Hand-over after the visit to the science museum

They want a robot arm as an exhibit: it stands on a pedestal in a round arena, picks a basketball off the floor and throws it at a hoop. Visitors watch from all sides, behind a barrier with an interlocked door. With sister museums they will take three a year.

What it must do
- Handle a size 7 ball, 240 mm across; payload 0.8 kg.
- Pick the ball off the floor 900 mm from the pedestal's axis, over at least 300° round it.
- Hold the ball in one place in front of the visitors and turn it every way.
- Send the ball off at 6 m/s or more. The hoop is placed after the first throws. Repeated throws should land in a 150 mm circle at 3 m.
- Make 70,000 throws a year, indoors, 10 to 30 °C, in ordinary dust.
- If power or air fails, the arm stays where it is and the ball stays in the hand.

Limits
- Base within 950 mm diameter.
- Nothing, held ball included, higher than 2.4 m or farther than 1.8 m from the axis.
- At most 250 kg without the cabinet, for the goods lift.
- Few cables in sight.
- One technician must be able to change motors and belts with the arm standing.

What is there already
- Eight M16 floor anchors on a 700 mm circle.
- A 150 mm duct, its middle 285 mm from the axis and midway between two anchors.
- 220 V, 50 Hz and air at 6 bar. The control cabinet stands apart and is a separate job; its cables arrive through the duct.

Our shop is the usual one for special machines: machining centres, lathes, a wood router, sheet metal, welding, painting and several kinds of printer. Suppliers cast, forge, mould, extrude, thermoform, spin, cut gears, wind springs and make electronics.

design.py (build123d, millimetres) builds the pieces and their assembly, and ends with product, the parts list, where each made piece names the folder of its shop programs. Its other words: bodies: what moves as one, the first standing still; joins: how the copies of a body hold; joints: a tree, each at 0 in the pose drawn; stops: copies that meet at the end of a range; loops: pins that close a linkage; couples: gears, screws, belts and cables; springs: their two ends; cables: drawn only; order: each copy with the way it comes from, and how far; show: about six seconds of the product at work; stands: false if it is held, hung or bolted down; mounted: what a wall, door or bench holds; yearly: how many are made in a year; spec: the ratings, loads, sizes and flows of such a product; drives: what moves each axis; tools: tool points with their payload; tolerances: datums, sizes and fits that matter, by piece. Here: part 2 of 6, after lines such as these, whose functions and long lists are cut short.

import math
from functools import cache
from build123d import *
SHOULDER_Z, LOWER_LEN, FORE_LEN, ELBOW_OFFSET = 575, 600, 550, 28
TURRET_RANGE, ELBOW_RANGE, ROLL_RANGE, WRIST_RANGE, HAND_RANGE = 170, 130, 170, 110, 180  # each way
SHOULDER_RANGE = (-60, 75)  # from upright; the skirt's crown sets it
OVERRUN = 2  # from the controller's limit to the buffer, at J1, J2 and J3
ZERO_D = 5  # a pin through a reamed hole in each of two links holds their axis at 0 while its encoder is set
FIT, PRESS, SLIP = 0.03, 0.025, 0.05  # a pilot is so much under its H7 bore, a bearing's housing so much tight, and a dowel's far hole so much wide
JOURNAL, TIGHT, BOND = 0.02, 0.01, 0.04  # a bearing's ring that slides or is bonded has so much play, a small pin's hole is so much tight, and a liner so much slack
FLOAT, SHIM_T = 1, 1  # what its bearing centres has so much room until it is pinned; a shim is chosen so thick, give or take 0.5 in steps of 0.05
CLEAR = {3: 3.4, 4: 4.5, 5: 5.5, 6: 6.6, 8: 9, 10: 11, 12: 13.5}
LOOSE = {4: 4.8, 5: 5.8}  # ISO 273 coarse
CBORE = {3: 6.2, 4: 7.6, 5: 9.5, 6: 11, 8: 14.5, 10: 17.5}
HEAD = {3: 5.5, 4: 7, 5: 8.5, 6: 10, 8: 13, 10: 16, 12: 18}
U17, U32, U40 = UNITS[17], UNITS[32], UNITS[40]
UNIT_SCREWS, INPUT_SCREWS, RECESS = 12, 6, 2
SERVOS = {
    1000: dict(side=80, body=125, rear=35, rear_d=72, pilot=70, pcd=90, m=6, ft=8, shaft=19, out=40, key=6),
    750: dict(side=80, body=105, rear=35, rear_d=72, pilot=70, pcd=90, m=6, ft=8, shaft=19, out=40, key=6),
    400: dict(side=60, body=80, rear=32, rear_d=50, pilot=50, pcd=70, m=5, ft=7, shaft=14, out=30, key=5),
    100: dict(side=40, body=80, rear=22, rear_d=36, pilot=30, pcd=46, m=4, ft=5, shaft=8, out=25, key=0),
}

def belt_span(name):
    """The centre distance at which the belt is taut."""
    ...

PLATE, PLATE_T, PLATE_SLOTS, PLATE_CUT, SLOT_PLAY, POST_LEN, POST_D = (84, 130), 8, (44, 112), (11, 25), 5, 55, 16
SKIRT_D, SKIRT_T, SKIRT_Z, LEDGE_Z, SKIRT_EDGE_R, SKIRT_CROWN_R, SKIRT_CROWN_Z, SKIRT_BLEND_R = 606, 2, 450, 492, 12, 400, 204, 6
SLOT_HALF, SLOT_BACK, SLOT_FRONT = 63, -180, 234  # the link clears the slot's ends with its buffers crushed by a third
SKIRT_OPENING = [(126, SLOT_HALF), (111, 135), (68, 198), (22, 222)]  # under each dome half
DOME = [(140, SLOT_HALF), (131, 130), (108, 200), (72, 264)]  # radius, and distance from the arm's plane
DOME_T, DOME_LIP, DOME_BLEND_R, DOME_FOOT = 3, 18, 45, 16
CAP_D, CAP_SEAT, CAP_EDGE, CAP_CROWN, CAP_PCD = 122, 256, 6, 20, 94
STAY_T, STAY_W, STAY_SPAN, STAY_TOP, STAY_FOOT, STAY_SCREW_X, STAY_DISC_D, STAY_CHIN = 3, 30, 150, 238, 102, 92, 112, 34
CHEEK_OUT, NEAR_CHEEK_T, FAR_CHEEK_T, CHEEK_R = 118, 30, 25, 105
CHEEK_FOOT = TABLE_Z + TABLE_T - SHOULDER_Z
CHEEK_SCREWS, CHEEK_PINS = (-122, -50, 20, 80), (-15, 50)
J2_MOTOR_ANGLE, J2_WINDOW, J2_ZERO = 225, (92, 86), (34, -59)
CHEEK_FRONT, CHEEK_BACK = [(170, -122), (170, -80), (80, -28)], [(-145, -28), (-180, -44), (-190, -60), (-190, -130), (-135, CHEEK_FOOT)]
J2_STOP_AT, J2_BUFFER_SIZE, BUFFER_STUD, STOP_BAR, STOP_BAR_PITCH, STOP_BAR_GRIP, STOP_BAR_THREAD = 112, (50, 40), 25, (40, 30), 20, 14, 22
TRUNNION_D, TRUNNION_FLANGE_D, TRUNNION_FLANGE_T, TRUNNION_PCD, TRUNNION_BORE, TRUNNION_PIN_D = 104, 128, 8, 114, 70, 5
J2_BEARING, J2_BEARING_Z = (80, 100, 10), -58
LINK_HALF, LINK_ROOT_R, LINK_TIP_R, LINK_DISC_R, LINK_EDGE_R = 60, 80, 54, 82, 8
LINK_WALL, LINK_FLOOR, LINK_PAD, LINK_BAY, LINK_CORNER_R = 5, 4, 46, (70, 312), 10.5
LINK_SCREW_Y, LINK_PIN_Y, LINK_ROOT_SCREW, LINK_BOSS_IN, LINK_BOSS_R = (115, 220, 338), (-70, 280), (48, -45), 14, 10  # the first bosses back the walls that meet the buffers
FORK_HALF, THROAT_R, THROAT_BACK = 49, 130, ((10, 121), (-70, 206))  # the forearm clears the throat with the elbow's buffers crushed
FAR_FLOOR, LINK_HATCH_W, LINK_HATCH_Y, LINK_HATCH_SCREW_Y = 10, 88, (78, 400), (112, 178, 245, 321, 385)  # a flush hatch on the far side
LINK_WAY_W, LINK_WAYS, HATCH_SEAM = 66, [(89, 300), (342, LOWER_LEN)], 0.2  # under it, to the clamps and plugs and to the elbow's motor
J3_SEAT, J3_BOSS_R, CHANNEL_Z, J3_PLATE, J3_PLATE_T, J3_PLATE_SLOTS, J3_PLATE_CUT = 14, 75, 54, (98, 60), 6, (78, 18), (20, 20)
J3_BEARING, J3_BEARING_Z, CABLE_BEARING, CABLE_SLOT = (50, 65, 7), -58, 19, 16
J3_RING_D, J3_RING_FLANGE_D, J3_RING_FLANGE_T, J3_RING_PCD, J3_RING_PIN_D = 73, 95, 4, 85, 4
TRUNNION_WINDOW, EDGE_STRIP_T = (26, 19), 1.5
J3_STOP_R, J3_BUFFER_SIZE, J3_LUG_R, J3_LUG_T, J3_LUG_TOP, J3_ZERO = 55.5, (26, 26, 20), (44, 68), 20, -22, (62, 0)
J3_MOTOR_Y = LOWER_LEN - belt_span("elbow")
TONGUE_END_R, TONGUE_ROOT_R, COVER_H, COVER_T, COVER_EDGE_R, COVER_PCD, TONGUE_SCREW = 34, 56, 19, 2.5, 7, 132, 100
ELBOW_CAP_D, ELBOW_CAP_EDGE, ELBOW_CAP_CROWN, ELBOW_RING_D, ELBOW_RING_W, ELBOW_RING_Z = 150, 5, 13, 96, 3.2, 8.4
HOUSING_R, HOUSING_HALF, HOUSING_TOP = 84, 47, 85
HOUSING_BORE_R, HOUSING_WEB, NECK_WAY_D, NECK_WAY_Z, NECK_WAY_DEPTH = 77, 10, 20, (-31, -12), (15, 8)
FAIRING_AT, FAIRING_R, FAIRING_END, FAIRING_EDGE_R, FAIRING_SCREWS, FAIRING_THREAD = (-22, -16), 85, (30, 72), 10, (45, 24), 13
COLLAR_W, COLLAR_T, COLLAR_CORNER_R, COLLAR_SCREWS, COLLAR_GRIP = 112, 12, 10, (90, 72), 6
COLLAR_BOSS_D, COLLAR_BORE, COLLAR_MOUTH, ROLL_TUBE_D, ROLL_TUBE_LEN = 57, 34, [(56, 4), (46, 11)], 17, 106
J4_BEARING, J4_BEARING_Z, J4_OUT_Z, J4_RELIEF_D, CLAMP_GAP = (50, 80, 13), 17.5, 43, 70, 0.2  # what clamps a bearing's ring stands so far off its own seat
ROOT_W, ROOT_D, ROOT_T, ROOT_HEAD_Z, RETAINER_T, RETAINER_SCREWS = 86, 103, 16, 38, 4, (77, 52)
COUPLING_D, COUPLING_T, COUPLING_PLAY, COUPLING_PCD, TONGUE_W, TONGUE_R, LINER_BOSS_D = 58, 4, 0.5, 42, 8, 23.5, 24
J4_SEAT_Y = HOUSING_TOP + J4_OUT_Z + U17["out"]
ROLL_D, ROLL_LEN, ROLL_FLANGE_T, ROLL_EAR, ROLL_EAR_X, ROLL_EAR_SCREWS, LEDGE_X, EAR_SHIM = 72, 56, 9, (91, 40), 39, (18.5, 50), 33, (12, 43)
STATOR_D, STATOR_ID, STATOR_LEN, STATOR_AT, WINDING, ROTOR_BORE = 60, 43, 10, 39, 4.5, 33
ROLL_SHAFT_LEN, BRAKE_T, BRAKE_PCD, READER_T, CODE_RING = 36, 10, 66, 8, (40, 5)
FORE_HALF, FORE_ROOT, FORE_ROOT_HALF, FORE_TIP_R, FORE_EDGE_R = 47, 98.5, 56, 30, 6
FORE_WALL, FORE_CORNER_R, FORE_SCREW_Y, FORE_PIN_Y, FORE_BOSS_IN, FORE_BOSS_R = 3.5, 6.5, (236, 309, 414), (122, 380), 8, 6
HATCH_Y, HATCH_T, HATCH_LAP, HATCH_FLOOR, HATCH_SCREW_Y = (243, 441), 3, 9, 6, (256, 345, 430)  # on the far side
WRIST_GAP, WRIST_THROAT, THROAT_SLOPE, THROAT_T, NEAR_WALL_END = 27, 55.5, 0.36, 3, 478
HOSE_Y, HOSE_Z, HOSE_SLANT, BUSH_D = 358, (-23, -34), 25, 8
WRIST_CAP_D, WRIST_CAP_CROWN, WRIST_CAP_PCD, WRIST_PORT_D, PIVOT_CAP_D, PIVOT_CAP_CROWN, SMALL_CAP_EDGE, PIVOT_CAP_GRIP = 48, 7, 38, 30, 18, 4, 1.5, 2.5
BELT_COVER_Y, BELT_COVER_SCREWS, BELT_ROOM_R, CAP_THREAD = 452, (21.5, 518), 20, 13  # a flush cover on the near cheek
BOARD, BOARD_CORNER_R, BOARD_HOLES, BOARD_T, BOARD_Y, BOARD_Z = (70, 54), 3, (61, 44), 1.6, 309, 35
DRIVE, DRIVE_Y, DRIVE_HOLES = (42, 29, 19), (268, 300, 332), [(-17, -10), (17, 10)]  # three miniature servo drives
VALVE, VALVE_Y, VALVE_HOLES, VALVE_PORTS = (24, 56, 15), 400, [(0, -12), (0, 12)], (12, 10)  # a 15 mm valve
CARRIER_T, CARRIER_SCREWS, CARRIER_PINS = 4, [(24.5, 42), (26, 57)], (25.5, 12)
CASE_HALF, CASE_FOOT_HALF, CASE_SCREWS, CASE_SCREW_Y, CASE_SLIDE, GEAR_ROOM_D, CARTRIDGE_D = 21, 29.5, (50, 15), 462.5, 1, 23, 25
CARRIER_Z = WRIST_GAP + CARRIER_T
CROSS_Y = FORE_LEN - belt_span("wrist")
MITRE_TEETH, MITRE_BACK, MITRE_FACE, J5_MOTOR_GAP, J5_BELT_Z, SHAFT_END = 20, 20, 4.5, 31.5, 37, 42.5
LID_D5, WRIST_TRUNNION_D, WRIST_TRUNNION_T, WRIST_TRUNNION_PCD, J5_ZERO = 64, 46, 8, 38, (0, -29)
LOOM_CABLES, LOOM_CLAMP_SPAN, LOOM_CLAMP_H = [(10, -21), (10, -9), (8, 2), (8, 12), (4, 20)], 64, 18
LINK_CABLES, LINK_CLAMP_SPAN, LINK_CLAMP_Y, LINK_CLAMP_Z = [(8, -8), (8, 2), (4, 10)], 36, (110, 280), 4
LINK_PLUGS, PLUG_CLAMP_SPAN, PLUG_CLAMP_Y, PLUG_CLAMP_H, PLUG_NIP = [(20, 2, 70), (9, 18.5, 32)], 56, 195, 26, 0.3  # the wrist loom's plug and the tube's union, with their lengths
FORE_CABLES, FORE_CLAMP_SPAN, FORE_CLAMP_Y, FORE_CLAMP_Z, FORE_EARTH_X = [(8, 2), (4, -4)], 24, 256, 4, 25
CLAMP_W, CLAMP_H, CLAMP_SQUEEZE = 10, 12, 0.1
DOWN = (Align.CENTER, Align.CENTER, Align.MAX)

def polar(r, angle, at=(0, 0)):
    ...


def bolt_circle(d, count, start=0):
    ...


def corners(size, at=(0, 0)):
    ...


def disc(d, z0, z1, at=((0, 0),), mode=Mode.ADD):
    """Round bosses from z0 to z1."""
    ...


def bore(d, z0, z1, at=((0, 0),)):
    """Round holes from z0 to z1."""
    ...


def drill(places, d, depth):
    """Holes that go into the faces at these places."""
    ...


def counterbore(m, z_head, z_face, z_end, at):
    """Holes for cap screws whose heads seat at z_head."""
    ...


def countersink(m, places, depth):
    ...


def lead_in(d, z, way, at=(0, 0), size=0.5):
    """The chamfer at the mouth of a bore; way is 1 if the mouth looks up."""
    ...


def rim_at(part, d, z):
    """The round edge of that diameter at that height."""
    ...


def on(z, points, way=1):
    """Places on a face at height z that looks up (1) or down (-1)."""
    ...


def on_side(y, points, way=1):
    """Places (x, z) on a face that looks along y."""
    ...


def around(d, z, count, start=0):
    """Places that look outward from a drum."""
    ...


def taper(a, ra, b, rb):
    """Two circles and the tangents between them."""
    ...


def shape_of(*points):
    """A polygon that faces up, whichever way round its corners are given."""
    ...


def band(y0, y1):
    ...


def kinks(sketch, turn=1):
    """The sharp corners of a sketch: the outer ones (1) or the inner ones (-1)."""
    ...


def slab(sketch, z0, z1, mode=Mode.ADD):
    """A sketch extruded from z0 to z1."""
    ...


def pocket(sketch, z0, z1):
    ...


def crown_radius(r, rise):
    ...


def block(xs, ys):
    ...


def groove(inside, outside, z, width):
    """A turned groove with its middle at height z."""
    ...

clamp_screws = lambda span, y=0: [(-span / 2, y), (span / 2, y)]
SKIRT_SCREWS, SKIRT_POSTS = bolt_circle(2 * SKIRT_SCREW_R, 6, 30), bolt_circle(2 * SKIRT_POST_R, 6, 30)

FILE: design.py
def skirt_line(inset):
    """The skirt's contour from the pole to the rim, so far inside its outer face."""
    crown, ledge, rim = SKIRT_CROWN_R - inset, LEDGE_Z - inset, SKIRT_D / 2 - inset
    foot = math.sqrt(crown**2 - (ledge - SKIRT_CROWN_Z) ** 2)
    with BuildLine(mode=Mode.PRIVATE) as line:
        RadiusArc((0, SKIRT_CROWN_Z + crown), (foot, ledge), crown)
        Polyline((foot, ledge), (rim, ledge), (rim, SKIRT_Z))
        fillet(line.vertices().sort_by_distance((rim, ledge, 0))[0], SKIRT_EDGE_R - inset)
        fillet(line.vertices().sort_by_distance((foot, ledge, 0))[0], SKIRT_BLEND_R + inset)
    return line.wire()


def skirt_opening():
    side = [(SLOT_FRONT, SLOT_HALF), *SKIRT_OPENING, *[(-x, y) for x, y in SKIRT_OPENING[::-1]], (SLOT_BACK, SLOT_HALF)]
    with BuildSketch(mode=Mode.PRIVATE) as opening:
        add(shape_of(*side, *[(x, -y) for x, y in side[::-1]]))
        fillet(opening.vertices(), 11)
    return opening.sketch


def make_skirt():
    outer, inner = skirt_line(0), skirt_line(SKIRT_T)
    with BuildPart() as skirt:
        with BuildSketch(Plane.XZ):
            with BuildLine():
                add([outer, inner])
                Line((0, SKIRT_CROWN_Z + SKIRT_CROWN_R), (0, SKIRT_CROWN_Z + SKIRT_CROWN_R - SKIRT_T))
                Line((SKIRT_D / 2, SKIRT_Z), (SKIRT_D / 2 - SKIRT_T, SKIRT_Z))
            make_face()
        revolve(axis=Axis.Z)
        pocket(skirt_opening(), LEDGE_Z, SKIRT_CROWN_Z + SKIRT_CROWN_R + 1)
        bore(CLEAR[5], LEDGE_Z - 2 * SKIRT_T, LEDGE_Z + 1, SKIRT_SCREWS)
    return skirt.part


# ---------------------------------------------------------------- shoulder

CAP_SCREWS = bolt_circle(CAP_PCD, 3, 90)
STAY_SCREWS = [(-STAY_SCREW_X, 0), (STAY_SCREW_X, 0)]
J2_MOTOR = Rot(0, 0, J2_MOTOR_ANGLE) * Pos(belt_span("shoulder"), 0)
J2_PLATE_SCREWS = [tuple((J2_MOTOR * Pos(*p)).position)[:2] for p in corners(PLATE_SLOTS)]
LINK_SLOPE = math.degrees(math.asin((LINK_ROOT_R - LINK_TIP_R) / LOWER_LEN))
STOP_BAR_LEN = 2 * CHEEK_OUT - NEAR_CHEEK_T - FAR_CHEEK_T
J2_STOPS = [Rot(0, 0, s * (LINK_SLOPE - OVERRUN) - end) * Pos(s * (LINK_ROOT_R + J2_BUFFER_SIZE[1]), J2_STOP_AT, (FAR_CHEEK_T - NEAR_CHEEK_T) / 2) * Rot(0, -90 * s, 0) * Rot(0, 0, 90 - 90 * s)
            for end, s in zip(SHOULDER_RANGE, (-1, 1))]  # the buffers' seats, square to the link's walls
bar_end = lambda side, beyond=0: [Pos(side * (STOP_BAR_LEN / 2 + beyond), s * STOP_BAR_PITCH / 2, -STOP_BAR[1] / 2) * Rot(0, 90 * side, 0) for s in (-1, 1)]
TRUNNION_SCREWS, TRUNNION_PINS = bolt_circle(TRUNNION_PCD, 6, 30), bolt_circle(TRUNNION_PCD, 2)


def dome_body(inset, start, beyond=0):
    (r0, z0), *middle, (r1, z1) = DOME
    if beyond:
        middle, r1, z1 = middle + [(r1, z1)], r1 - 0.85 * beyond, z1 + beyond
    with BuildPart(mode=Mode.PRIVATE) as body:
        with BuildSketch(Plane.XZ):
            with BuildLine():
                Spline((r0 - inset, start), *[(r - inset * 1.05, z) for r, z in middle], (r1 - inset * 1.25, z1), tangents=((-0.03, 1), (-0.62, 0.78)))
                Polyline((r1 - inset * 1.25, z1), (0, z1), (0, start), (r0 - inset, start))
            make_face()
        revolve(axis=Axis.Z)
    return body.part.rotate(Axis.Z, -90)


def make_dome():
    """Half of the shoulder's cover, with a foot that blends into the skirt's crown."""
    end_r, end_z = DOME[-1]
    crown = Pos(0, SKIRT_CROWN_Z - SHOULDER_Z) * Rot(90, 0, 0) * Rot(0, 0, -90) * Sphere(SKIRT_CROWN_R + 0.4, mode=Mode.PRIVATE)
    with BuildPart() as room:
        add(dome_body(DOME_T, SLOT_HALF + DOME_T))
        bore(2 * end_r + 40, CAP_SEAT - DOME_T, end_z)
        disc(12, STAY_TOP, CAP_SEAT, CAP_SCREWS, Mode.SUBTRACT)
    with BuildPart() as dome:
        add([dome_body(0, SLOT_HALF - 30, 60), crown])
        foot = [e for e in dome.edges().filter_by(GeomType.BSPLINE) if abs(((e @ 0.5) - Vector(0, SKIRT_CROWN_Z - SHOULDER_Z)).length - SKIRT_CROWN_R - 0.4) < 0.01]
        fillet(foot, DOME_BLEND_R)
        add(dome_body(-DOME_FOOT, SLOT_HALF), mode=Mode.INTERSECT)
        add(room.part, mode=Mode.SUBTRACT)
        bore(2 * (DOME[0][0] - DOME_LIP), SLOT_HALF, SLOT_HALF + DOME_T)  # a lip stays along the slot
        bore(CAP_D + 3, CAP_SEAT, end_z)
        bore(CLEAR[4], STAY_TOP, CAP_SEAT, CAP_SCREWS)
        add(crown, mode=Mode.SUBTRACT)
    return dome.part


def make_crowned_cap(d, edge, crown, hollow_d, wall):
    """A cap with a flat back on z = 0, hollowed from behind."""
    radius = crown_radius(d / 2, crown - edge)
    with BuildPart(mode=Mode.PRIVATE) as cap:
        with BuildSketch(Plane.XZ):
            with BuildLine():
                RadiusArc((0, crown), (d / 2, edge), radius)
                Polyline((d / 2, edge), (d / 2, 0), (0, 0), (0, crown))
            make_face()
        revolve(axis=Axis.Z)
        fillet(rim_at(cap.part, d, edge), edge * 0.35)
        if hollow_d:
            bore(hollow_d, 0, crown - radius + math.sqrt(radius**2 - (hollow_d / 2) ** 2) - wall)
    return cap.part


def make_shoulder_cap():
    with BuildPart() as cap:
        add(make_crowned_cap(CAP_D, CAP_EDGE, CAP_CROWN, 80, 3.3))
        counterbore(4, CAP_EDGE, CAP_CROWN, 0, CAP_SCREWS)
    return cap.part


def make_dome_stay():
    half, high = STAY_SPAN / 2, STAY_TOP - CHEEK_OUT
    with BuildPart() as stay:
        with BuildSketch(Plane.XZ):
            with BuildLine():
                FilletPolyline((-STAY_FOOT, STAY_T / 2), (STAY_T / 2 - half, STAY_T / 2), (STAY_T / 2 - half, high - STAY_T / 2),
                               (half - STAY_T / 2, high - STAY_T / 2), (half - STAY_T / 2, STAY_T / 2), (STAY_FOOT, STAY_T / 2), radius=1.5 * STAY_T)
            trace(line_width=STAY_T)
        extrude(amount=STAY_W / 2, both=True)
        with BuildSketch() as seat:
            Circle(STAY_DISC_D / 2)
            add(band(-STAY_CHIN, STAY_DISC_D), mode=Mode.INTERSECT)
        slab(seat.sketch, high - STAY_T, high)
        bore(CLEAR[6], 0, STAY_T, STAY_SCREWS)
        bore(5.4, high - STAY_T, high, CAP_SCREWS)  # for M4 clinch nuts
    return stay.part


def cheek_blank(side, thick):
    """A cheek with the holes in its foot and those for the stop bars: side 1 is the near one."""
    mid = side * (CHEEK_OUT - thick / 2)
    with BuildPart(mode=Mode.PRIVATE) as cheek:
        with BuildSketch() as outline:
            add(shape_of((CHEEK_R, CHEEK_FOOT), *CHEEK_FRONT, *CHEEK_BACK))
            Circle(CHEEK_R)
            fillet(kinks(outline, -1), 12)
        slab(outline.sketch, side * (CHEEK_OUT - thick), side * CHEEK_OUT)
        drill(on_side(CHEEK_FOOT, [(x, mid) for x in CHEEK_SCREWS], -1), 10, 26)
        drill(on_side(CHEEK_FOOT, [(x, mid) for x in CHEEK_PINS], -1), 8 + SLIP, 15)
        outside = [stop * at for stop in J2_STOPS for at in bar_end(side, thick)]
        drill(outside, CLEAR[10], thick)
        drill(outside, CBORE[10], thick - STOP_BAR_GRIP)
    return cheek.part


def make_near_cheek():
    inner = CHEEK_OUT - NEAR_CHEEK_T
    with BuildPart() as cheek:
        add(cheek_blank(1, NEAR_CHEEK_T))
        with BuildSketch() as window:
            with Locations(J2_MOTOR):
                RectangleRounded(*J2_WINDOW, 10.5)
        pocket(window.sketch, inner, CHEEK_OUT)
        bore(U40["body"], inner, CHEEK_OUT)
        lead_in(U40["body"], inner, -1)
        bore(6, inner, inner + 20, bolt_circle(U40["pcd"], UNIT_SCREWS, 15))
        bore(6, CHEEK_OUT - 18, CHEEK_OUT, J2_PLATE_SCREWS + STAY_SCREWS)
    return cheek.part


def make_far_cheek():
    inner = FAR_CHEEK_T - CHEEK_OUT
    with BuildPart() as cheek:
        add(cheek_blank(-1, FAR_CHEEK_T))
        with BuildSketch() as window:
            with Locations((-10, -124)):  # the looms pass through
                RectangleRounded(150, 70, 25)
        pocket(window.sketch, -CHEEK_OUT, inner)
        bore(TRUNNION_D, -CHEEK_OUT, inner)
        lead_in(TRUNNION_D, -CHEEK_OUT, -1)
        bore(5, -CHEEK_OUT, 16 - CHEEK_OUT, TRUNNION_SCREWS)
        bore(TRUNNION_PIN_D, -CHEEK_OUT, 10 - CHEEK_OUT, TRUNNION_PINS)
        bore(6, -CHEEK_OUT, 18 - CHEEK_OUT, STAY_SCREWS)
        bore(CBORE[6], -CHEEK_OUT, inner, bolt_circle(U40["pcd"], UNIT_SCREWS, 15))  # a driver goes through to the reducer's screws
        bore(ZERO_D, -CHEEK_OUT, inner, [J2_ZERO])
    return cheek.part


def make_stop_bar():
    """Ties the cheeks together and carries a buffer, which stops the stretched arm from full speed in 12 mm with 21 kN."""
    with BuildPart() as bar:
        Box(STOP_BAR_LEN, *STOP_BAR, align=DOWN)
        bore(10, -STOP_BAR[1], 0)
        drill(bar_end(1) + bar_end(-1), 10, STOP_BAR_THREAD)
    return bar.part


def make_shoulder_trunnion():
    """Its bearing is pressed on up to the shoulder on the bench, slides into the link and centres it; it floats in the cheek until it is screwed fast and pinned."""
    back, tip = -CHEEK_OUT - TRUNNION_FLANGE_T, J2_BEARING_Z + J2_BEARING[2]
    with BuildPart() as trunnion:
        disc(TRUNNION_FLANGE_D, back, -CHEEK_OUT)
        disc(TRUNNION_D - FLOAT, -CHEEK_OUT, 10 - CHEEK_OUT)
        disc(J2_BEARING[0] + 5, 10 - CHEEK_OUT, J2_BEARING_Z)
        disc(J2_BEARING[0] + TIGHT, J2_BEARING_Z, tip)
        chamfer(rim_at(trunnion.part, J2_BEARING[0] + TIGHT, tip) + rim_at(trunnion.part, TRUNNION_D - FLOAT, 10 - CHEEK_OUT), 0.5)
        bore(TRUNNION_BORE, back, tip)
        lead_in(TRUNNION_BORE, back, -1, size=2)
        lead_in(TRUNNION_BORE, tip, 1, size=1)
        bore(LOOSE[5], back, -CHEEK_OUT, TRUNNION_SCREWS)
        bore(TRUNNION_PIN_D, back, -CHEEK_OUT, TRUNNION_PINS)
    return trunnion.part


# ---------------------------------------------------------------- lower link

ELBOW_AT, J3_MOTOR_AT = (0, LOWER_LEN), (0, J3_MOTOR_Y)
link_half_width = lambda y: LINK_ROOT_R + (LINK_TIP_R - LINK_ROOT_R) * y / LOWER_LEN
LINK_SCREWS = [(s * (link_half_width(y) - LINK_BOSS_IN), y) for y in LINK_SCREW_Y for s in (-1, 1)] + [(s * LINK_ROOT_SCREW[0], LINK_ROOT_SCREW[1]) for s in (-1, 1)]
LINK_PINS = [(0, LINK_PIN_Y[0]), (link_half_width(LINK_PIN_Y[1]) - LINK_BOSS_IN + 4, LINK_PIN_Y[1])]
J3_PLATE_SCREWS = corners(J3_PLATE_SLOTS[::-1], J3_MOTOR_AT)
COVER_SCREWS = bolt_circle(COVER_PCD, 3, 90)
TONGUE_AT = (0, -TONGUE_SCREW)
at_elbow = lambda points: [(x, y + LOWER_LEN) for x, y in points]
J3_RING_SCREWS, J3_RING_PINS = bolt_circle(J3_RING_PCD, 6, 15), bolt_circle(J3_RING_PCD, 2, 45)
LINK_HATCH_SCREWS = [(s * (LINK_HATCH_W + LINK_WAY_W) / 4, y) for y in LINK_HATCH_SCREW_Y for s in (-1, 1)]
J3_LUG_AT = Rot(0, 0, CABLE_BEARING - 90)  # opposite the cables' way when the elbow is straight
J3_ABUTMENTS = [J3_LUG_AT * Rot(0, 0, s * (ELBOW_RANGE + OVERRUN)) * Pos(J3_STOP_R, s * (J3_LUG_T / 2 + J3_BUFFER_SIZE[2])) * Rot(0, 0, 90 + 90 * s) for s in (-1, 1)]  # y looks toward the lug


def link_box(inset):
    """The closed part of the lower link, which ends at the throat of the fork."""
    (x0, d0), (x1, d1) = THROAT_BACK
    with BuildSketch(mode=Mode.PRIVATE) as box:
        add(taper((0, 0), LINK_ROOT_R - inset, ELBOW_AT, LINK_TIP_R - inset))
        with Locations(ELBOW_AT):
            Circle(THROAT_R + inset, mode=Mode.SUBTRACT)
        drop = LOWER_LEN - inset * math.dist(*THROAT_BACK) / (x0 - x1)  # room for the forearm folded back
        add(shape_of((x0, drop - d0), (x1, drop - d1), (x1, LOWER_LEN)), mode=Mode.SUBTRACT)
    return box.sketch


@cache
def link_room(y0, y1):
    with BuildSketch(mode=Mode.PRIVATE) as room:
        add(link_box(LINK_WALL))
        with Locations(*LINK_SCREWS):
            Circle(LINK_BOSS_R, mode=Mode.SUBTRACT)
        with Locations(*LINK_PINS):
            Circle(LINK_BOSS_R - 3, mode=Mode.SUBTRACT)
        add(band(y0, y1), mode=Mode.INTERSECT)
        fillet(kinks(room), LINK_CORNER_R)
    return room.sketch


def link_shell(side, bay, floor):
    """Half of the lower link with the holes that both halves share: side 1 is the near half. The dowel holes are reamed through both halves, screwed together on a mandrel in the shoulder's two seats."""
    with BuildSketch(mode=Mode.PRIVATE) as outline:
        add(taper((0, 0), LINK_ROOT_R, ELBOW_AT, LINK_TIP_R))
        with Locations(ELBOW_AT):
            Circle(LINK_DISC_R)
        fillet(kinks(outline, -1), 40)
    with BuildPart(mode=Mode.PRIVATE) as shell:
        slab(outline.sketch, side * FORK_HALF, side * LINK_HALF)
        fillet(shell.edges().group_by(Axis.Z)[-1 if side > 0 else 0], LINK_EDGE_R)
        slab(link_box(0), 0, side * FORK_HALF)
        pocket(link_room(-100, LOWER_LEN), 0, side * LINK_PAD)
        pocket(link_room(*bay), side * LINK_PAD, side * (LINK_HALF - floor))
        bore(6, 0, side * 13, LINK_PINS)
        bore(4, side * FORK_HALF, side * LINK_HALF, at_elbow([TONGUE_AT]))
        bore(4, side * 47, side * LINK_HALF, at_elbow(COVER_SCREWS))
    return shell.part


def make_near_link():
    with BuildPart() as link:
        add(link_shell(1, LINK_BAY, LINK_FLOOR))
        disc(2 * J3_BOSS_R, J3_SEAT, FORK_HALF, [ELBOW_AT])
        bore(4, 47, FORK_HALF, at_elbow(COVER_SCREWS))
        pocket(taper(J3_MOTOR_AT, TONGUE_END_R - 3, ELBOW_AT, 37) - Pos(0, LOWER_LEN - TONGUE_SCREW) * Face(Wire.make_circle(7)), CHANNEL_Z, LINK_HALF)  # the belt's channel
        bore(2 * TONGUE_END_R - 8, LINK_PAD, CHANNEL_Z, [J3_MOTOR_AT])
        bore(U32["body"], J3_SEAT, LINK_HALF, [ELBOW_AT])
        lead_in(U32["body"], J3_SEAT, -1, ELBOW_AT)
        bore(5, J3_SEAT, J3_SEAT + 18, at_elbow(bolt_circle(U32["pcd"], UNIT_SCREWS)))
        bore(5, LINK_PAD, LINK_PAD + 10.5, J3_PLATE_SCREWS)
        bore(U40["outd"], LINK_HALF - RECESS, LINK_HALF)
        lead_in(U40["outd"], LINK_HALF, 1)
        bore(U40["shaft"] + 5, LINK_PAD, LINK_HALF)
        bore(CLEAR[6], LINK_PAD, LINK_HALF, bolt_circle(U40["opcd"], UNIT_SCREWS, 15))
        bore(6, 0, 22, LINK_SCREWS)
        for y in LINK_CLAMP_Y:
            clamp_seat(LINK_CLAMP_SPAN, y, LINK_HALF - LINK_FLOOR, LINK_CLAMP_Z)
        clamp_seat(PLUG_CLAMP_SPAN, PLUG_CLAMP_Y, LINK_HALF - LINK_FLOOR, LINK_CLAMP_Z)
    return link.part


def link_hatch_outline(inset):
    with BuildSketch(mode=Mode.PRIVATE) as outline:
        with Locations((0, sum(LINK_HATCH_Y) / 2)):
            RectangleRounded(LINK_HATCH_W - 2 * inset, LINK_HATCH_Y[1] - LINK_HATCH_Y[0] - 2 * inset, LINK_CORNER_R - inset)
    return outline.sketch


def link_way(y0, y1):
    """An opening in the far floor; the elbow's motor comes out through the upper one with its plate and pulley"""
    with BuildSketch(mode=Mode.PRIVATE) as opening:
        add(link_box(LINK_WALL))
        add(block((-LINK_WAY_W / 2, LINK_WAY_W / 2), (y0, y1)), mode=Mode.INTERSECT)
        fillet(kinks(opening), LINK_CORNER_R)
    return opening.sketch


def make_far_link():
    ring_seat_z = J3_RING_FLANGE_T - LINK_HALF
    with BuildPart() as link:
        add(link_shell(-1, (LINK_BAY[0], LOWER_LEN), FAR_FLOOR))
        for ends in LINK_WAYS:
            pocket(link_way(*ends), -LINK_HALF, -LINK_PAD)
        pocket(link_hatch_outline(0), -LINK_HALF, HATCH_T - LINK_HALF)
        bore(4, HATCH_T - LINK_HALF, -LINK_PAD, LINK_HATCH_SCREWS)
        bore(J2_BEARING[1] + BOND, -LINK_HALF, -LINK_PAD)
        lead_in(J2_BEARING[1] + BOND, -LINK_HALF, -1)
        bore(J3_RING_FLANGE_D + FLOAT, -LINK_HALF, ring_seat_z, [ELBOW_AT])
        bore(J3_RING_D + FLOAT, -LINK_HALF, -FORK_HALF, [ELBOW_AT])
        lead_in(J3_RING_D + FLOAT, ring_seat_z, -1, ELBOW_AT)
        bore(4, ring_seat_z, -FORK_HALF, at_elbow(J3_RING_SCREWS))
        bore(J3_RING_PIN_D, ring_seat_z, -FORK_HALF, at_elbow(J3_RING_PINS))
        counterbore(6, 7 - LINK_HALF, -LINK_HALF, 0, LINK_SCREWS)
        bore(7, -LINK_HALF, -13, LINK_PINS)  # the reamer's way to the dowel holes
        with BuildSketch() as lug:  # meets the elbow's buffers
            with Locations(Pos(ELBOW_AT) * J3_LUG_AT * Pos(sum(J3_LUG_R) / 2, 0)):
                RectangleRounded(J3_LUG_R[1] - J3_LUG_R[0], J3_LUG_T, 2)
        slab(lug.sketch, -FORK_HALF, J3_LUG_TOP)
        bore(ZERO_D, -LINK_HALF, 10 - LINK_HALF, [J2_ZERO])
        bore(ZERO_D, -LINK_HALF, -FORK_HALF, at_elbow([J3_ZERO]))
    return link.part


def make_link_hatch():
    """Lies flush, to pass the dome's slot, and closes the link's box; its notch is under the far cover"""
    with BuildPart() as hatch:
        with BuildSketch() as outline:
            add(link_hatch_outline(HATCH_SEAM))
            with Locations(J3_MOTOR_AT):
                Circle((SERVOS[400]["rear_d"] + SLOT_PLAY) / 2 + 1.5, mode=Mode.SUBTRACT)
            fillet(kinks(outline), 2)
        extrude(amount=HATCH_T)
        countersink(4, on(0, LINK_HATCH_SCREWS, -1), HATCH_T)
    return hatch.part


def make_elbow_bearing_ring():
    """Its bearing slides onto the elbow's trunnion and centres it; it floats in the far link until it is screwed fast and pinned"""
    seat, back = J3_BEARING[1] - PRESS, J3_RING_FLANGE_T - LINK_HALF
    with BuildPart() as ring:
        disc(J3_RING_FLANGE_D, -LINK_HALF, back)
        disc(J3_RING_D, back, -FORK_HALF)
        chamfer(rim_at(ring.part, J3_RING_D, -FORK_HALF), 0.5)
        bore(seat, J3_BEARING_Z, -FORK_HALF)
        bore(J3_BEARING[1] - 5, -LINK_HALF, -FORK_HALF)
        lead_in(seat, -FORK_HALF, 1)
        bore(LOOSE[4], -LINK_HALF, back, J3_RING_SCREWS)
        bore(J3_RING_PIN_D, -LINK_HALF, back, J3_RING_PINS)
    return ring.part


def clamp_seat(span, y, floor, face):
    """A boss across the floor, with the threads for a cable clamp."""
    with BuildSketch(mode=Mode.PRIVATE) as seat:
        with Locations((0, y)):
            SlotCenterToCenter(span, CLAMP_W)
    slab(seat.sketch, floor, face)
    bore(4, face, face + math.copysign(11, floor - face), clamp_screws(span, y))


def make_clamp(cables, span, height=CLAMP_H, nip=0):
    """Presses the cables onto a boss, so that no twist or pull reaches a plug."""
    with BuildPart() as clamp:
        with BuildSketch():
            SlotCenterToCenter(span, CLAMP_W)
        extrude(amount=height)
        with BuildSketch(Plane.XZ):
            for d, x in cables:
                with Locations((x, 0)):
                    SlotOverall(2 * (d - (nip or d * CLAMP_SQUEEZE)), d, rotation=90)
        extrude(amount=CLAMP_W, both=True, mode=Mode.SUBTRACT)
        bore(CLEAR[4], 0, height, clamp_screws(span))
    return clamp.part


def make_loom_clamp():
    return make_clamp(LOOM_CABLES, LOOM_CLAMP_SPAN, LOOM_CLAMP_H)


def make_link_clamp():
    return make_clamp(LINK_CABLES, LINK_CLAMP_SPAN)


def make_plug_clamp():
    """Nips plug and union, and stands so far off its boss."""
    return make_clamp([(d, x) for d, x, _ in LINK_PLUGS], PLUG_CLAMP_SPAN, PLUG_CLAMP_H, PLUG_NIP)


def make_forearm_clamp():
    return make_clamp(FORE_CABLES, FORE_CLAMP_SPAN)


def cover_outline(inset):
    with BuildSketch(mode=Mode.PRIVATE) as outline:
        add(taper((0, J3_MOTOR_Y - LOWER_LEN), TONGUE_END_R - inset, (0, 0), TONGUE_ROOT_R - inset))
        Circle(LINK_DISC_R - 2 - inset)
        fillet(kinks(outline, -1), 14 + inset)
    return outline.sketch


def make_elbow_cover():
    """Hides the belt on the near side and the looms on the far side."""
    with BuildPart() as room:
        slab(cover_outline(COVER_T), 0, COVER_H - COVER_T)
        fillet(room.edges().group_by(Axis.Z)[-1], COVER_EDGE_R - COVER_T)
        bore(12, 0, COVER_H, COVER_SCREWS + [TONGUE_AT])
    with BuildPart() as cover:
        slab(cover_outline(0), 0, COVER_H)
        fillet(cover.edges().group_by(Axis.Z)[-1], COVER_EDGE_R)
        add(room.part, mode=Mode.SUBTRACT)
        bore(CLEAR[4], 0, COVER_H, COVER_SCREWS)
        countersink(4, on(COVER_H, [TONGUE_AT]), COVER_H)
    return cover.part


def make_elbow_cap_blank():
    return make_crowned_cap(ELBOW_CAP_D, ELBOW_CAP_EDGE, ELBOW_CAP_CROWN, 116, 2.2)


def cap_ring():
    with BuildSketch(mode=Mode.PRIVATE) as ring:
        Circle((ELBOW_RING_D + ELBOW_RING_W) / 2)
        Circle((ELBOW_RING_D - ELBOW_RING_W) / 2, mode=Mode.SUBTRACT)
    return ring.sketch


def make_elbow_cap():
    with BuildPart() as cap:
        add(make_elbow_cap_blank())
        pocket(cap_ring(), ELBOW_RING_Z, ELBOW_CAP_CROWN)
        counterbore(4, 2.5, ELBOW_CAP_CROWN, 0, COVER_SCREWS)
    return cap.part


# ---------------------------------------------------------------- elbow

J3_OUT = J3_SEAT - U32["out"]
CHAMBER_Z = J3_OUT - HOUSING_WEB
J3_FLANGE_Z = CHAMBER_Z - 5
COLLAR_HOLES = corners(COLLAR_SCREWS)
COLLAR_PINS = [(s * COLLAR_SCREWS[0] / 2, 0) for s in (-1, 1)]
J4_RING_TOP = J4_BEARING_Z + J4_BEARING[2]
HUB_FACE_Z = J4_OUT_Z - COUPLING_T
CLAMP_RING_SCREWS = [at for k, at in enumerate(bolt_circle(COUPLING_PCD, 12)) if k % 6]
ROLL_HUB_SCREWS = bolt_circle(U17["opcd"], UNIT_SCREWS, 180 / UNIT_SCREWS)  # each tongue stands between two
RETAINER_HOLES = corners(RETAINER_SCREWS) + corners(RETAINER_SCREWS[::-1])
on_neck = lambda points: on_side(HOUSING_TOP, [(x - ELBOW_OFFSET, z) for x, z in points])
on_back = lambda x: [Pos(x, FAIRING_SCREWS[0], s * FAIRING_SCREWS[1]) * Rot(0, -90, 0) for s in (-1, 1)]


def housing_outline():
    front = (COLLAR_W / 2 - ELBOW_OFFSET, HOUSING_TOP)
    tangent = math.degrees(math.atan2(front[1], front[0]) - math.acos(HOUSING_R / math.hypot(*front)))
    with BuildSketch(mode=Mode.PRIVATE) as outline:
        with BuildLine():
            Polyline((-HOUSING_R, 0), (-HOUSING_R, HOUSING_TOP), front, polar(HOUSING_R, tangent))
            ThreePointArc(polar(HOUSING_R, tangent), (0, -HOUSING_R), (-HOUSING_R, 0))
        make_face()
    return outline.sketch


def elbow_chamber():
    """The lug's way. Its two ends back the buffers, which stop the forearm from full speed before it meets the throat; the cables pass between them"""
    ends = [[tuple((at * Pos(x, 0)).position)[:2] for x in (-2 * J3_BUFFER_SIZE[0], 2 * J3_BUFFER_SIZE[0])] for at in J3_ABUTMENTS]
    with BuildSketch(mode=Mode.PRIVATE) as ends_solid:
        add(shape_of(polar((J3_LUG_T / 2 + J3_BUFFER_SIZE[2]) / math.sin(math.radians(ELBOW_RANGE + OVERRUN)), 90 + CABLE_BEARING), ends[0][1], ends[1][0]))
        Circle(J3_LUG_R[0] + 5, mode=Mode.SUBTRACT)
    with BuildSketch(mode=Mode.PRIVATE) as chamber:
        Circle(HOUSING_BORE_R)
        add(ends_solid.sketch, mode=Mode.SUBTRACT)
        fillet([v for v in kinks(chamber) if Vector(v).length > HOUSING_BORE_R - 1], 3.2)
        add(taper((0, 0), CABLE_SLOT / 2, polar(HOUSING_BORE_R - 5, 90 + CABLE_BEARING), CABLE_SLOT / 2))
    return chamber.sketch


def neck_way():
    """Lets the cables rise toward the roll axis."""
    with BuildSketch(Plane.XZ.offset(-HOUSING_TOP), mode=Mode.PRIVATE) as way:
        with Locations((-ELBOW_OFFSET, sum(NECK_WAY_Z) / 2)):
            SlotCenterToCenter(NECK_WAY_Z[1] - NECK_WAY_Z[0], NECK_WAY_D, rotation=90)
    return way.sketch


def make_elbow_housing():
    with BuildPart() as housing:
        slab(housing_outline(), -HOUSING_HALF, HOUSING_HALF)
        bore(2 * HOUSING_BORE_R, J3_OUT + RECESS, HOUSING_HALF)
        bore(U32["outd"], J3_OUT, J3_OUT + RECESS)
        lead_in(U32["outd"], J3_OUT + RECESS, 1)
        pocket(elbow_chamber(), -HOUSING_HALF, CHAMBER_Z)
        bore(J3_BEARING[0], CHAMBER_Z, J3_OUT)
        bore(CLEAR[5], CHAMBER_Z, J3_OUT, bolt_circle(U32["opcd"], UNIT_SCREWS))
        bore(ZERO_D, CHAMBER_Z, J3_OUT + RECESS, [J3_ZERO])
        drill(on_neck(COLLAR_HOLES), 6, 18)
        drill(on_neck(COLLAR_PINS), 5, 7)
        drill(on_neck([(0, NECK_WAY_Z[0])]), NECK_WAY_D, NECK_WAY_DEPTH[0])
        extrude(neck_way(), amount=NECK_WAY_DEPTH[1], mode=Mode.SUBTRACT)
        drill(on_back(-HOUSING_R), 4, FAIRING_THREAD)
    return housing.part


def trunnion_window(inset=0):
    """The cables' way out of the elbow's trunnion."""
    with BuildSketch(Plane.XZ.rotated((0, 0, 180 + CABLE_BEARING)), mode=Mode.PRIVATE) as window:
        with Locations((0, (J3_FLANGE_Z + J3_BEARING_Z + J3_BEARING[2]) / 2)):
            RectangleRounded(TRUNNION_WINDOW[0] - 2 * inset, TRUNNION_WINDOW[1] - 2 * inset, 6.5 - inset)
    return window.sketch

def make_elbow_trunnion():
    """Its shoulder stands off the bearing, which finds its own place along the journal."""
    flange, shoulder = J3_FLANGE_Z, J3_BEARING_Z + J3_BEARING[2] + FLOAT
    with BuildPart() as trunnion:
        disc(J3_BEARING[0] - FIT, CHAMBER_Z, CHAMBER_Z + 3)
        disc(U32["opcd"] + 14, flange, CHAMBER_Z)
        disc(J3_BEARING[0] + 4, shoulder, flange)
        disc(J3_BEARING[0] - JOURNAL, J3_BEARING_Z, shoulder)
        chamfer(rim_at(trunnion.part, J3_BEARING[0] - JOURNAL, J3_BEARING_Z) + rim_at(trunnion.part, J3_BEARING[0] - FIT, CHAMBER_Z + 3), 0.5)
        bore(J3_BEARING[0] - 6, J3_BEARING_Z, CHAMBER_Z + 3)
        lead_in(J3_BEARING[0] - 6, J3_BEARING_Z, -1, size=1)
        bore(CLEAR[5], flange, CHAMBER_Z, bolt_circle(U32["opcd"], UNIT_SCREWS))
        extrude(trunnion_window(), amount=J3_BEARING[0], mode=Mode.SUBTRACT)
    return trunnion.part


def fairing_body(inset):
    with BuildPart(mode=Mode.PRIVATE) as body:
        slab(taper(FAIRING_AT, FAIRING_R - inset, (-60, FAIRING_END[1]), 27 - inset), 1 + inset - HOUSING_HALF, HOUSING_HALF - 1 - inset)
        fillet(body.edges().filter_by(Plane.XY), FAIRING_EDGE_R - inset)
    return body.part


def make_elbow_fairing():
    with BuildPart() as room:
        add(fairing_body(COVER_T))
        drill(on_back(-HOUSING_R - 30), 14, 40)
    with BuildPart() as fairing:
        add(fairing_body(0))
        add(room.part, mode=Mode.SUBTRACT)
        pocket(housing_outline(), -HOUSING_HALF, HOUSING_HALF)
        slab(shape_of((-150, -150), (FAIRING_END[0], -150), (FAIRING_END[0], 0), (0, FAIRING_END[1]), (-150, FAIRING_END[1])), -HOUSING_HALF, HOUSING_HALF, Mode.INTERSECT)
        drill(on_back(-HOUSING_R - 25), CBORE[4], 21)
        drill(on_back(-HOUSING_R - 25), CLEAR[4], 30)
    return fairing.part


def make_roll_collar():
    """Its spigot carries the forearm on a crossed roller bearing. J4's zero is set with a straight edge across its side and the forearm's"""
    journal, end = J4_BEARING[0] - JOURNAL, J4_RING_TOP - CLAMP_GAP
    with BuildPart() as collar:
        with BuildSketch():
            RectangleRounded(COLLAR_W, 2 * HOUSING_HALF, COLLAR_CORNER_R)
        extrude(amount=COLLAR_T)
        disc(COLLAR_BOSS_D, COLLAR_T, J4_BEARING_Z)
        disc(journal, J4_BEARING_Z, end)
        chamfer(rim_at(collar.part, journal, end), 0.5)
        bore(COLLAR_BORE, 0, end)
        for d, depth in COLLAR_MOUTH:
            bore(d, 0, depth)
        lead_in(COLLAR_BORE, COLLAR_MOUTH[-1][1], -1, size=1)
        bore(4, end - 11, end, CLAMP_RING_SCREWS)
        counterbore(6, COLLAR_GRIP, COLLAR_T, 0, COLLAR_HOLES)
        bore(5 + SLIP, 0, COLLAR_T, COLLAR_PINS)
    return collar.part


def coupling_tongues(turn):
    with BuildSketch(mode=Mode.PRIVATE) as tongues:
        with PolarLocations(TONGUE_R, 2, turn):
            Rectangle(COUPLING_D, TONGUE_W, align=(Align.MIN, Align.CENTER))
        Circle(COUPLING_D / 2, mode=Mode.INTERSECT)
    return tongues.sketch


def make_roll_clamp_ring():
    """Clamps the bearing's inner ring on the collar, and takes the torque by two tongues"""
    face = J4_RING_TOP + COUPLING_T
    with BuildPart() as ring:
        disc(COUPLING_D, J4_RING_TOP, face)
        slab(coupling_tongues(0), face, face + COUPLING_T)
        bore(COLLAR_BORE - 4, J4_RING_TOP, face)
        countersink(4, on(face, CLAMP_RING_SCREWS), COUPLING_T)
    return ring.part


def make_roll_disc():
    """An Oldham coupling, in grease, so that the reducer's own bearing carries no tilt and does not fight the forearm's"""
    with BuildPart() as plate:
        with BuildSketch():
            Circle(COUPLING_D / 2)
            Circle(LINER_BOSS_D / 2 + FLOAT, mode=Mode.SUBTRACT)
            with PolarLocations(TONGUE_R - FLOAT / 2 + COUPLING_D / 2, 4):
                SlotCenterToCenter(COUPLING_D, TONGUE_W + FIT, mode=Mode.SUBTRACT)
        extrude(amount=COUPLING_T)
    return plate.part


def make_roll_hub():
    """Sits on the reducer's output, and holds the liner"""
    low, rim = HUB_FACE_Z - COUPLING_T, J4_OUT_Z + RECESS
    with BuildPart() as hub:
        disc(COUPLING_D, HUB_FACE_Z, rim)
        slab(coupling_tongues(90), low, HUB_FACE_Z)
        disc(LINER_BOSS_D, low, HUB_FACE_Z)
        bore(U17["outd"], J4_OUT_Z, rim)
        lead_in(U17["outd"], rim, 1)
        bore(U17["shaft"] + 3, J4_OUT_Z - 1.5, J4_OUT_Z)
        bore(ROLL_TUBE_D, low, J4_OUT_Z)
        lead_in(ROLL_TUBE_D, low, -1)
        countersink(3, on(HUB_FACE_Z, ROLL_HUB_SCREWS, -1), COUPLING_T)
    return hub.part


def root_outline():
    """Fits into the forearm's root, and lets a driver past to the collar's screws."""
    with BuildSketch(mode=Mode.PRIVATE) as outline:
        Rectangle(ROOT_W, ROOT_W)
        Circle(ROOT_D / 2, mode=Mode.INTERSECT)
    return outline.sketch


def make_roll_bearing_housing():
    """Piloted on the reducer's nose, and screwed through its flange to the roll housing"""
    mouth, back, seat = J4_BEARING_Z + CLAMP_GAP, J4_OUT_Z + U17["out"] - U17["ft"], J4_BEARING[1] + JOURNAL
    flange_holes = bolt_circle(U17["pcd"], UNIT_SCREWS)
    with BuildPart() as housing:
        slab(root_outline(), mouth, mouth + ROOT_T)
        disc(U17["od"], mouth, back)
        bore(seat, mouth, J4_RING_TOP)
        bore(J4_RELIEF_D, mouth, J4_RING_TOP + 1)
        bore(U17["body"], mouth, back)
        lead_in(seat, mouth, -1)
        lead_in(U17["body"], back, 1)
        bore(HEAD[3] + 0.3, J4_RING_TOP, ROOT_HEAD_Z, flange_holes)
        bore(CLEAR[3], ROOT_HEAD_Z, back, flange_holes)
        bore(CLEAR[4], mouth, mouth + ROOT_T, RETAINER_HOLES)
    return housing.part


def make_roll_retainer():
    """Clamps the bearing's outer ring"""
    with BuildPart() as retainer:
        slab(root_outline(), 0, RETAINER_T)
        bore(J4_RELIEF_D, 0, RETAINER_T)
        bore(4, 0, RETAINER_T, RETAINER_HOLES)
    return retainer.part


# ---------------------------------------------------------------- forearm

BRAKE_SCREWS = bolt_circle(BRAKE_PCD, 4, 45)
EAR_SCREWS = [(s * ROLL_EAR_X, z) for s in (-1, 1) for z in ROLL_EAR_SCREWS]
EAR_PINS = [(s * ROLL_EAR_X, sum(ROLL_EAR_SCREWS) / 2) for s in (-1, 1)]
STATOR_LEAD = around(ROLL_D, STATOR_AT + STATOR_LEN + 3, 1, 115)[0]
in_forearm = lambda points: [(x, J4_SEAT_Y + y) for x, y in points]
WRIST_AT, CROSS_AT, FORE_ZERO = (0, FORE_LEN), (0, CROSS_Y), (J5_ZERO[0], FORE_LEN + J5_ZERO[1])
fore_half_width = lambda y: FORE_ROOT_HALF + (FORE_TIP_R - FORE_ROOT_HALF) * (y - FORE_ROOT) / (FORE_LEN - FORE_ROOT)
FORE_SCREWS = [(s * (fore_half_width(y) - FORE_BOSS_IN), y) for y in FORE_SCREW_Y for s in (-1, 1)]
FORE_PINS = [(s * (fore_half_width(y) - FORE_BOSS_IN + 2), y) for y, s in zip(FORE_PIN_Y, (-1, 1))]
FORE_BOARD_HOLES = corners(BOARD_HOLES[::-1], (0, BOARD_Y))
HATCH_SCREWS = [(s * (fore_half_width(y) - FORE_EDGE_R - HATCH_LAP / 2), y) for y in HATCH_SCREW_Y for s in (-1, 1)]
UNIT_HOLES = [(x, y + at) for at in DRIVE_Y for x, y in DRIVE_HOLES] + [(x, y + VALVE_Y) for x, y in VALVE_HOLES]
CASE_HOLES, FORE_EARTH, LEDGE_HALF = corners(CASE_SCREWS, (0, CASE_SCREW_Y)), (FORE_EARTH_X, FORE_CLAMP_Y), ROLL_EAR[1] / 2
wrist_cap_holes = lambda turn: [(x, y + CROSS_Y) for x, y in bolt_circle(WRIST_CAP_PCD, 2, turn)]
CARRIER_HOLES = [(s * x, FORE_LEN - d) for x, d in CARRIER_SCREWS for s in (-1, 1)]
CARRIER_PIN_HOLES = [(s * CARRIER_PINS[0], FORE_LEN - CARRIER_PINS[1]) for s in (-1, 1)]
BELT_COVER_HOLES = [(s * BELT_COVER_SCREWS[0], BELT_COVER_SCREWS[1]) for s in (-1, 1)]
WRIST_TRUNNION_SCREWS = bolt_circle(WRIST_TRUNNION_PCD, 6, 30)
HOSE_PORTS = [Pos(-fore_half_width(HOSE_Y) - 2.5, HOSE_Y, z) * Rot(0, 0, -HOSE_SLANT) * Rot(0, -90, 0) for z in HOSE_Z]
J5_MOTOR_Y = CROSS_Y - J5_MOTOR_GAP
J5_MOTOR_SCREWS = bolt_circle(SERVOS[100]["pcd"], 4, 45)


def make_roll_housing():
    """Its two ears are pinned to the forearm's near half, and clamped by the far half over shims."""
    with BuildPart() as housing:
        disc(U17["od"], 0, ROLL_FLANGE_T)
        with BuildSketch() as barrel:
            Circle(ROLL_D / 2)
            Rectangle(*ROLL_EAR)
            fillet(kinks(barrel, -1), 5.2)
        slab(barrel.sketch, ROLL_FLANGE_T, ROLL_LEN)
        groove(U17["od"], 2 * ROLL_EAR[0], ROLL_FLANGE_T, 2)  # the flange's turning runs out on the ears
        bore(U17["body"], 0, U17["depth"] + 1.5)
        bore(STATOR_D + 0.05, 0, STATOR_AT + STATOR_LEN)
        bore(STATOR_D - 3, 0, ROLL_LEN)
        lead_in(U17["body"], 0, -1)
        bore(3, 0, ROLL_FLANGE_T + 4, bolt_circle(U17["pcd"], UNIT_SCREWS))
        bore(3, ROLL_LEN - 9, ROLL_LEN, BRAKE_SCREWS)
        drill(on_side(-LEDGE_HALF, EAR_SCREWS, -1), CLEAR[6], ROLL_EAR[1])
        drill(on_side(-LEDGE_HALF, EAR_PINS, -1), 5 + SLIP, 10)
        drill([STATOR_LEAD], 4, 9)
    return housing.part


def make_ear_shim():
    """Chosen to the measured gap, so that the ear is gripped as the forearm's seam closes"""
    with BuildPart() as shim:
        with BuildSketch():
            RectangleRounded(*EAR_SHIM, 2)
        extrude(amount=SHIM_T)
        bore(CLEAR[6], 0, SHIM_T, [(0, y - sum(ROLL_EAR_SCREWS) / 2) for y in ROLL_EAR_SCREWS])
    return shim.part


def make_roll_shaft():
    """Carries rotor, brake hub and encoder ring on the reducer's input end."""
    with BuildPart() as shaft:
        disc(U17["ind"] + 5, -RECESS, 1.5)
        disc(ROTOR_BORE - FIT, 1.5, ROLL_SHAFT_LEN)
        chamfer(rim_at(shaft.part, ROTOR_BORE - FIT, ROLL_SHAFT_LEN), 0.5)
        bore(U17["ind"], -RECESS, 0)
        bore(U17["bore"], 0, ROLL_SHAFT_LEN)
        bore(3.5, 0, ROLL_SHAFT_LEN, bolt_circle(U17["ipcd"], INPUT_SCREWS))
        with Locations((0, ROTOR_BORE / 2 - 1, ROLL_SHAFT_LEN)):  # flat for the brake hub
            Box(20, 5, 17, align=(Align.CENTER, Align.MIN, Align.MAX), mode=Mode.SUBTRACT)
    return shaft.part


def fore_outline(inset):
    with BuildSketch(mode=Mode.PRIVATE) as outline:
        add(taper((0, FORE_ROOT), FORE_ROOT_HALF - inset, WRIST_AT, FORE_TIP_R - inset))
    return outline.sketch


def below_throat(inset):
    """All that stays clear of the swinging hand."""
    y = FORE_LEN - WRIST_THROAT - inset
    return shape_of((0, y), (-80, y - 80 * THROAT_SLOPE), (-80, 0), (80, 0), (80, y - 80 * THROAT_SLOPE))


@cache
def fore_room(end, ledges):
    with BuildSketch(mode=Mode.PRIVATE) as room:
        add(fore_outline(FORE_WALL))
        add(band(0, end), mode=Mode.INTERSECT)
        with Locations(*FORE_SCREWS):
            Circle(FORE_BOSS_R, mode=Mode.SUBTRACT)
        with Locations(*FORE_PINS):
            Circle(FORE_BOSS_R - 1.5, mode=Mode.SUBTRACT)
        for s in (-1, 1) * ledges:  # the roll housing's ears lie between them
            add(block((s * LEDGE_X, s * FORE_ROOT_HALF), (J4_SEAT_Y + ROLL_FLANGE_T + 1, J4_SEAT_Y + ROLL_LEN + 1)), mode=Mode.SUBTRACT)
        fillet(kinks(room), FORE_CORNER_R)
    return room.sketch


def hatch_outline(inset):
    with BuildSketch(mode=Mode.PRIVATE) as outline:
        add(fore_outline(FORE_EDGE_R + inset))
        add(band(HATCH_Y[0] + inset, HATCH_Y[1] - inset), mode=Mode.INTERSECT)
        fillet(outline.vertices(), FORE_CORNER_R)
    return outline.sketch


def fore_shell(side, cheek):
    """Half of the forearm as a solid: side 1 is the near half, and its cheek begins at that height."""
    with BuildPart(mode=Mode.PRIVATE) as shell:
        slab(fore_outline(0), 0, side * FORE_HALF)
        fillet(shell.edges().group_by(Axis.Z)[-1 if side > 0 else 0], FORE_EDGE_R)
        pocket(band(0, FORE_ROOT), 0, side * FORE_HALF)
        pocket(band(0, 600) - (band(0, NEAR_WALL_END) if side > 0 else below_throat(0)), 0, side * cheek)
        bore(4 - TIGHT if side > 0 else 4 + SLIP, 0, side * 10, FORE_PINS)
    return shell.part


def belt_cover_outline(inset):
    with BuildSketch(mode=Mode.PRIVATE) as outline:
        add(fore_outline(FORE_EDGE_R + inset))
        add(band(BELT_COVER_Y + inset, FORE_LEN + FORE_TIP_R), mode=Mode.INTERSECT)
        fillet(kinks(outline), FORE_CORNER_R - inset)
    return outline.sketch


def make_near_forearm():
    floor = FORE_HALF - FORE_WALL
    with BuildPart() as half:
        add(fore_shell(1, CARRIER_Z))
        pocket(fore_room(FORE_LEN - 40, False), 0, LEDGE_HALF)
        pocket(fore_room(FORE_LEN - 40, True), LEDGE_HALF, CARRIER_Z)
        pocket(fore_room(J5_MOTOR_Y - 0.5, True), CARRIER_Z, floor)
        pocket(taper(CROSS_AT, WRIST_PORT_D / 2 + 0.5, WRIST_AT, BELT_ROOM_R), CARRIER_Z, FORE_HALF)  # the belt's room
        pocket(belt_cover_outline(0), FORE_HALF - HATCH_T, FORE_HALF)
        disc(8, BOARD_Z, floor, FORE_BOARD_HOLES)
        bore(3, BOARD_Z, BOARD_Z + 9, FORE_BOARD_HOLES)
        slab(taper((-FORE_CLAMP_SPAN / 2, FORE_CLAMP_Y), CLAMP_W / 2, FORE_EARTH, 6), floor, FORE_CLAMP_Z)  # for the loom's clamp and its earth lug
        bore(4, FORE_CLAMP_Z, FORE_CLAMP_Z + 11, clamp_screws(FORE_CLAMP_SPAN, FORE_CLAMP_Y))
        bore(6, FORE_CLAMP_Z, FORE_CLAMP_Z + 13, [FORE_EARTH])
        bore(4, 0, 15, FORE_SCREWS)
        bore(6, LEDGE_HALF, LEDGE_HALF + 19, in_forearm(EAR_SCREWS))
        bore(5, LEDGE_HALF, LEDGE_HALF + 10, in_forearm(EAR_PINS))
        bore(4, CARRIER_Z, CARRIER_Z + 11, CARRIER_HOLES + CASE_HOLES)
        bore(4 - TIGHT, CARRIER_Z, CARRIER_Z + 8, CARRIER_PIN_HOLES)
        bore(3, FORE_HALF - CAP_THREAD, FORE_HALF, wrist_cap_holes(0) + BELT_COVER_HOLES)
    return half.part


def make_belt_cover():
    """With it and the caps off, the wrist's belt is lifted straight off its pulleys"""
    with BuildPart() as cover:
        slab(belt_cover_outline(HATCH_SEAM), 0, HATCH_T)
        bore(WRIST_PORT_D, 0, HATCH_T, [CROSS_AT])
        bore(CLEAR[3], 0, HATCH_T, wrist_cap_holes(0) + BELT_COVER_HOLES)
        bore(3, 0, HATCH_T, [WRIST_AT])
    return cover.part
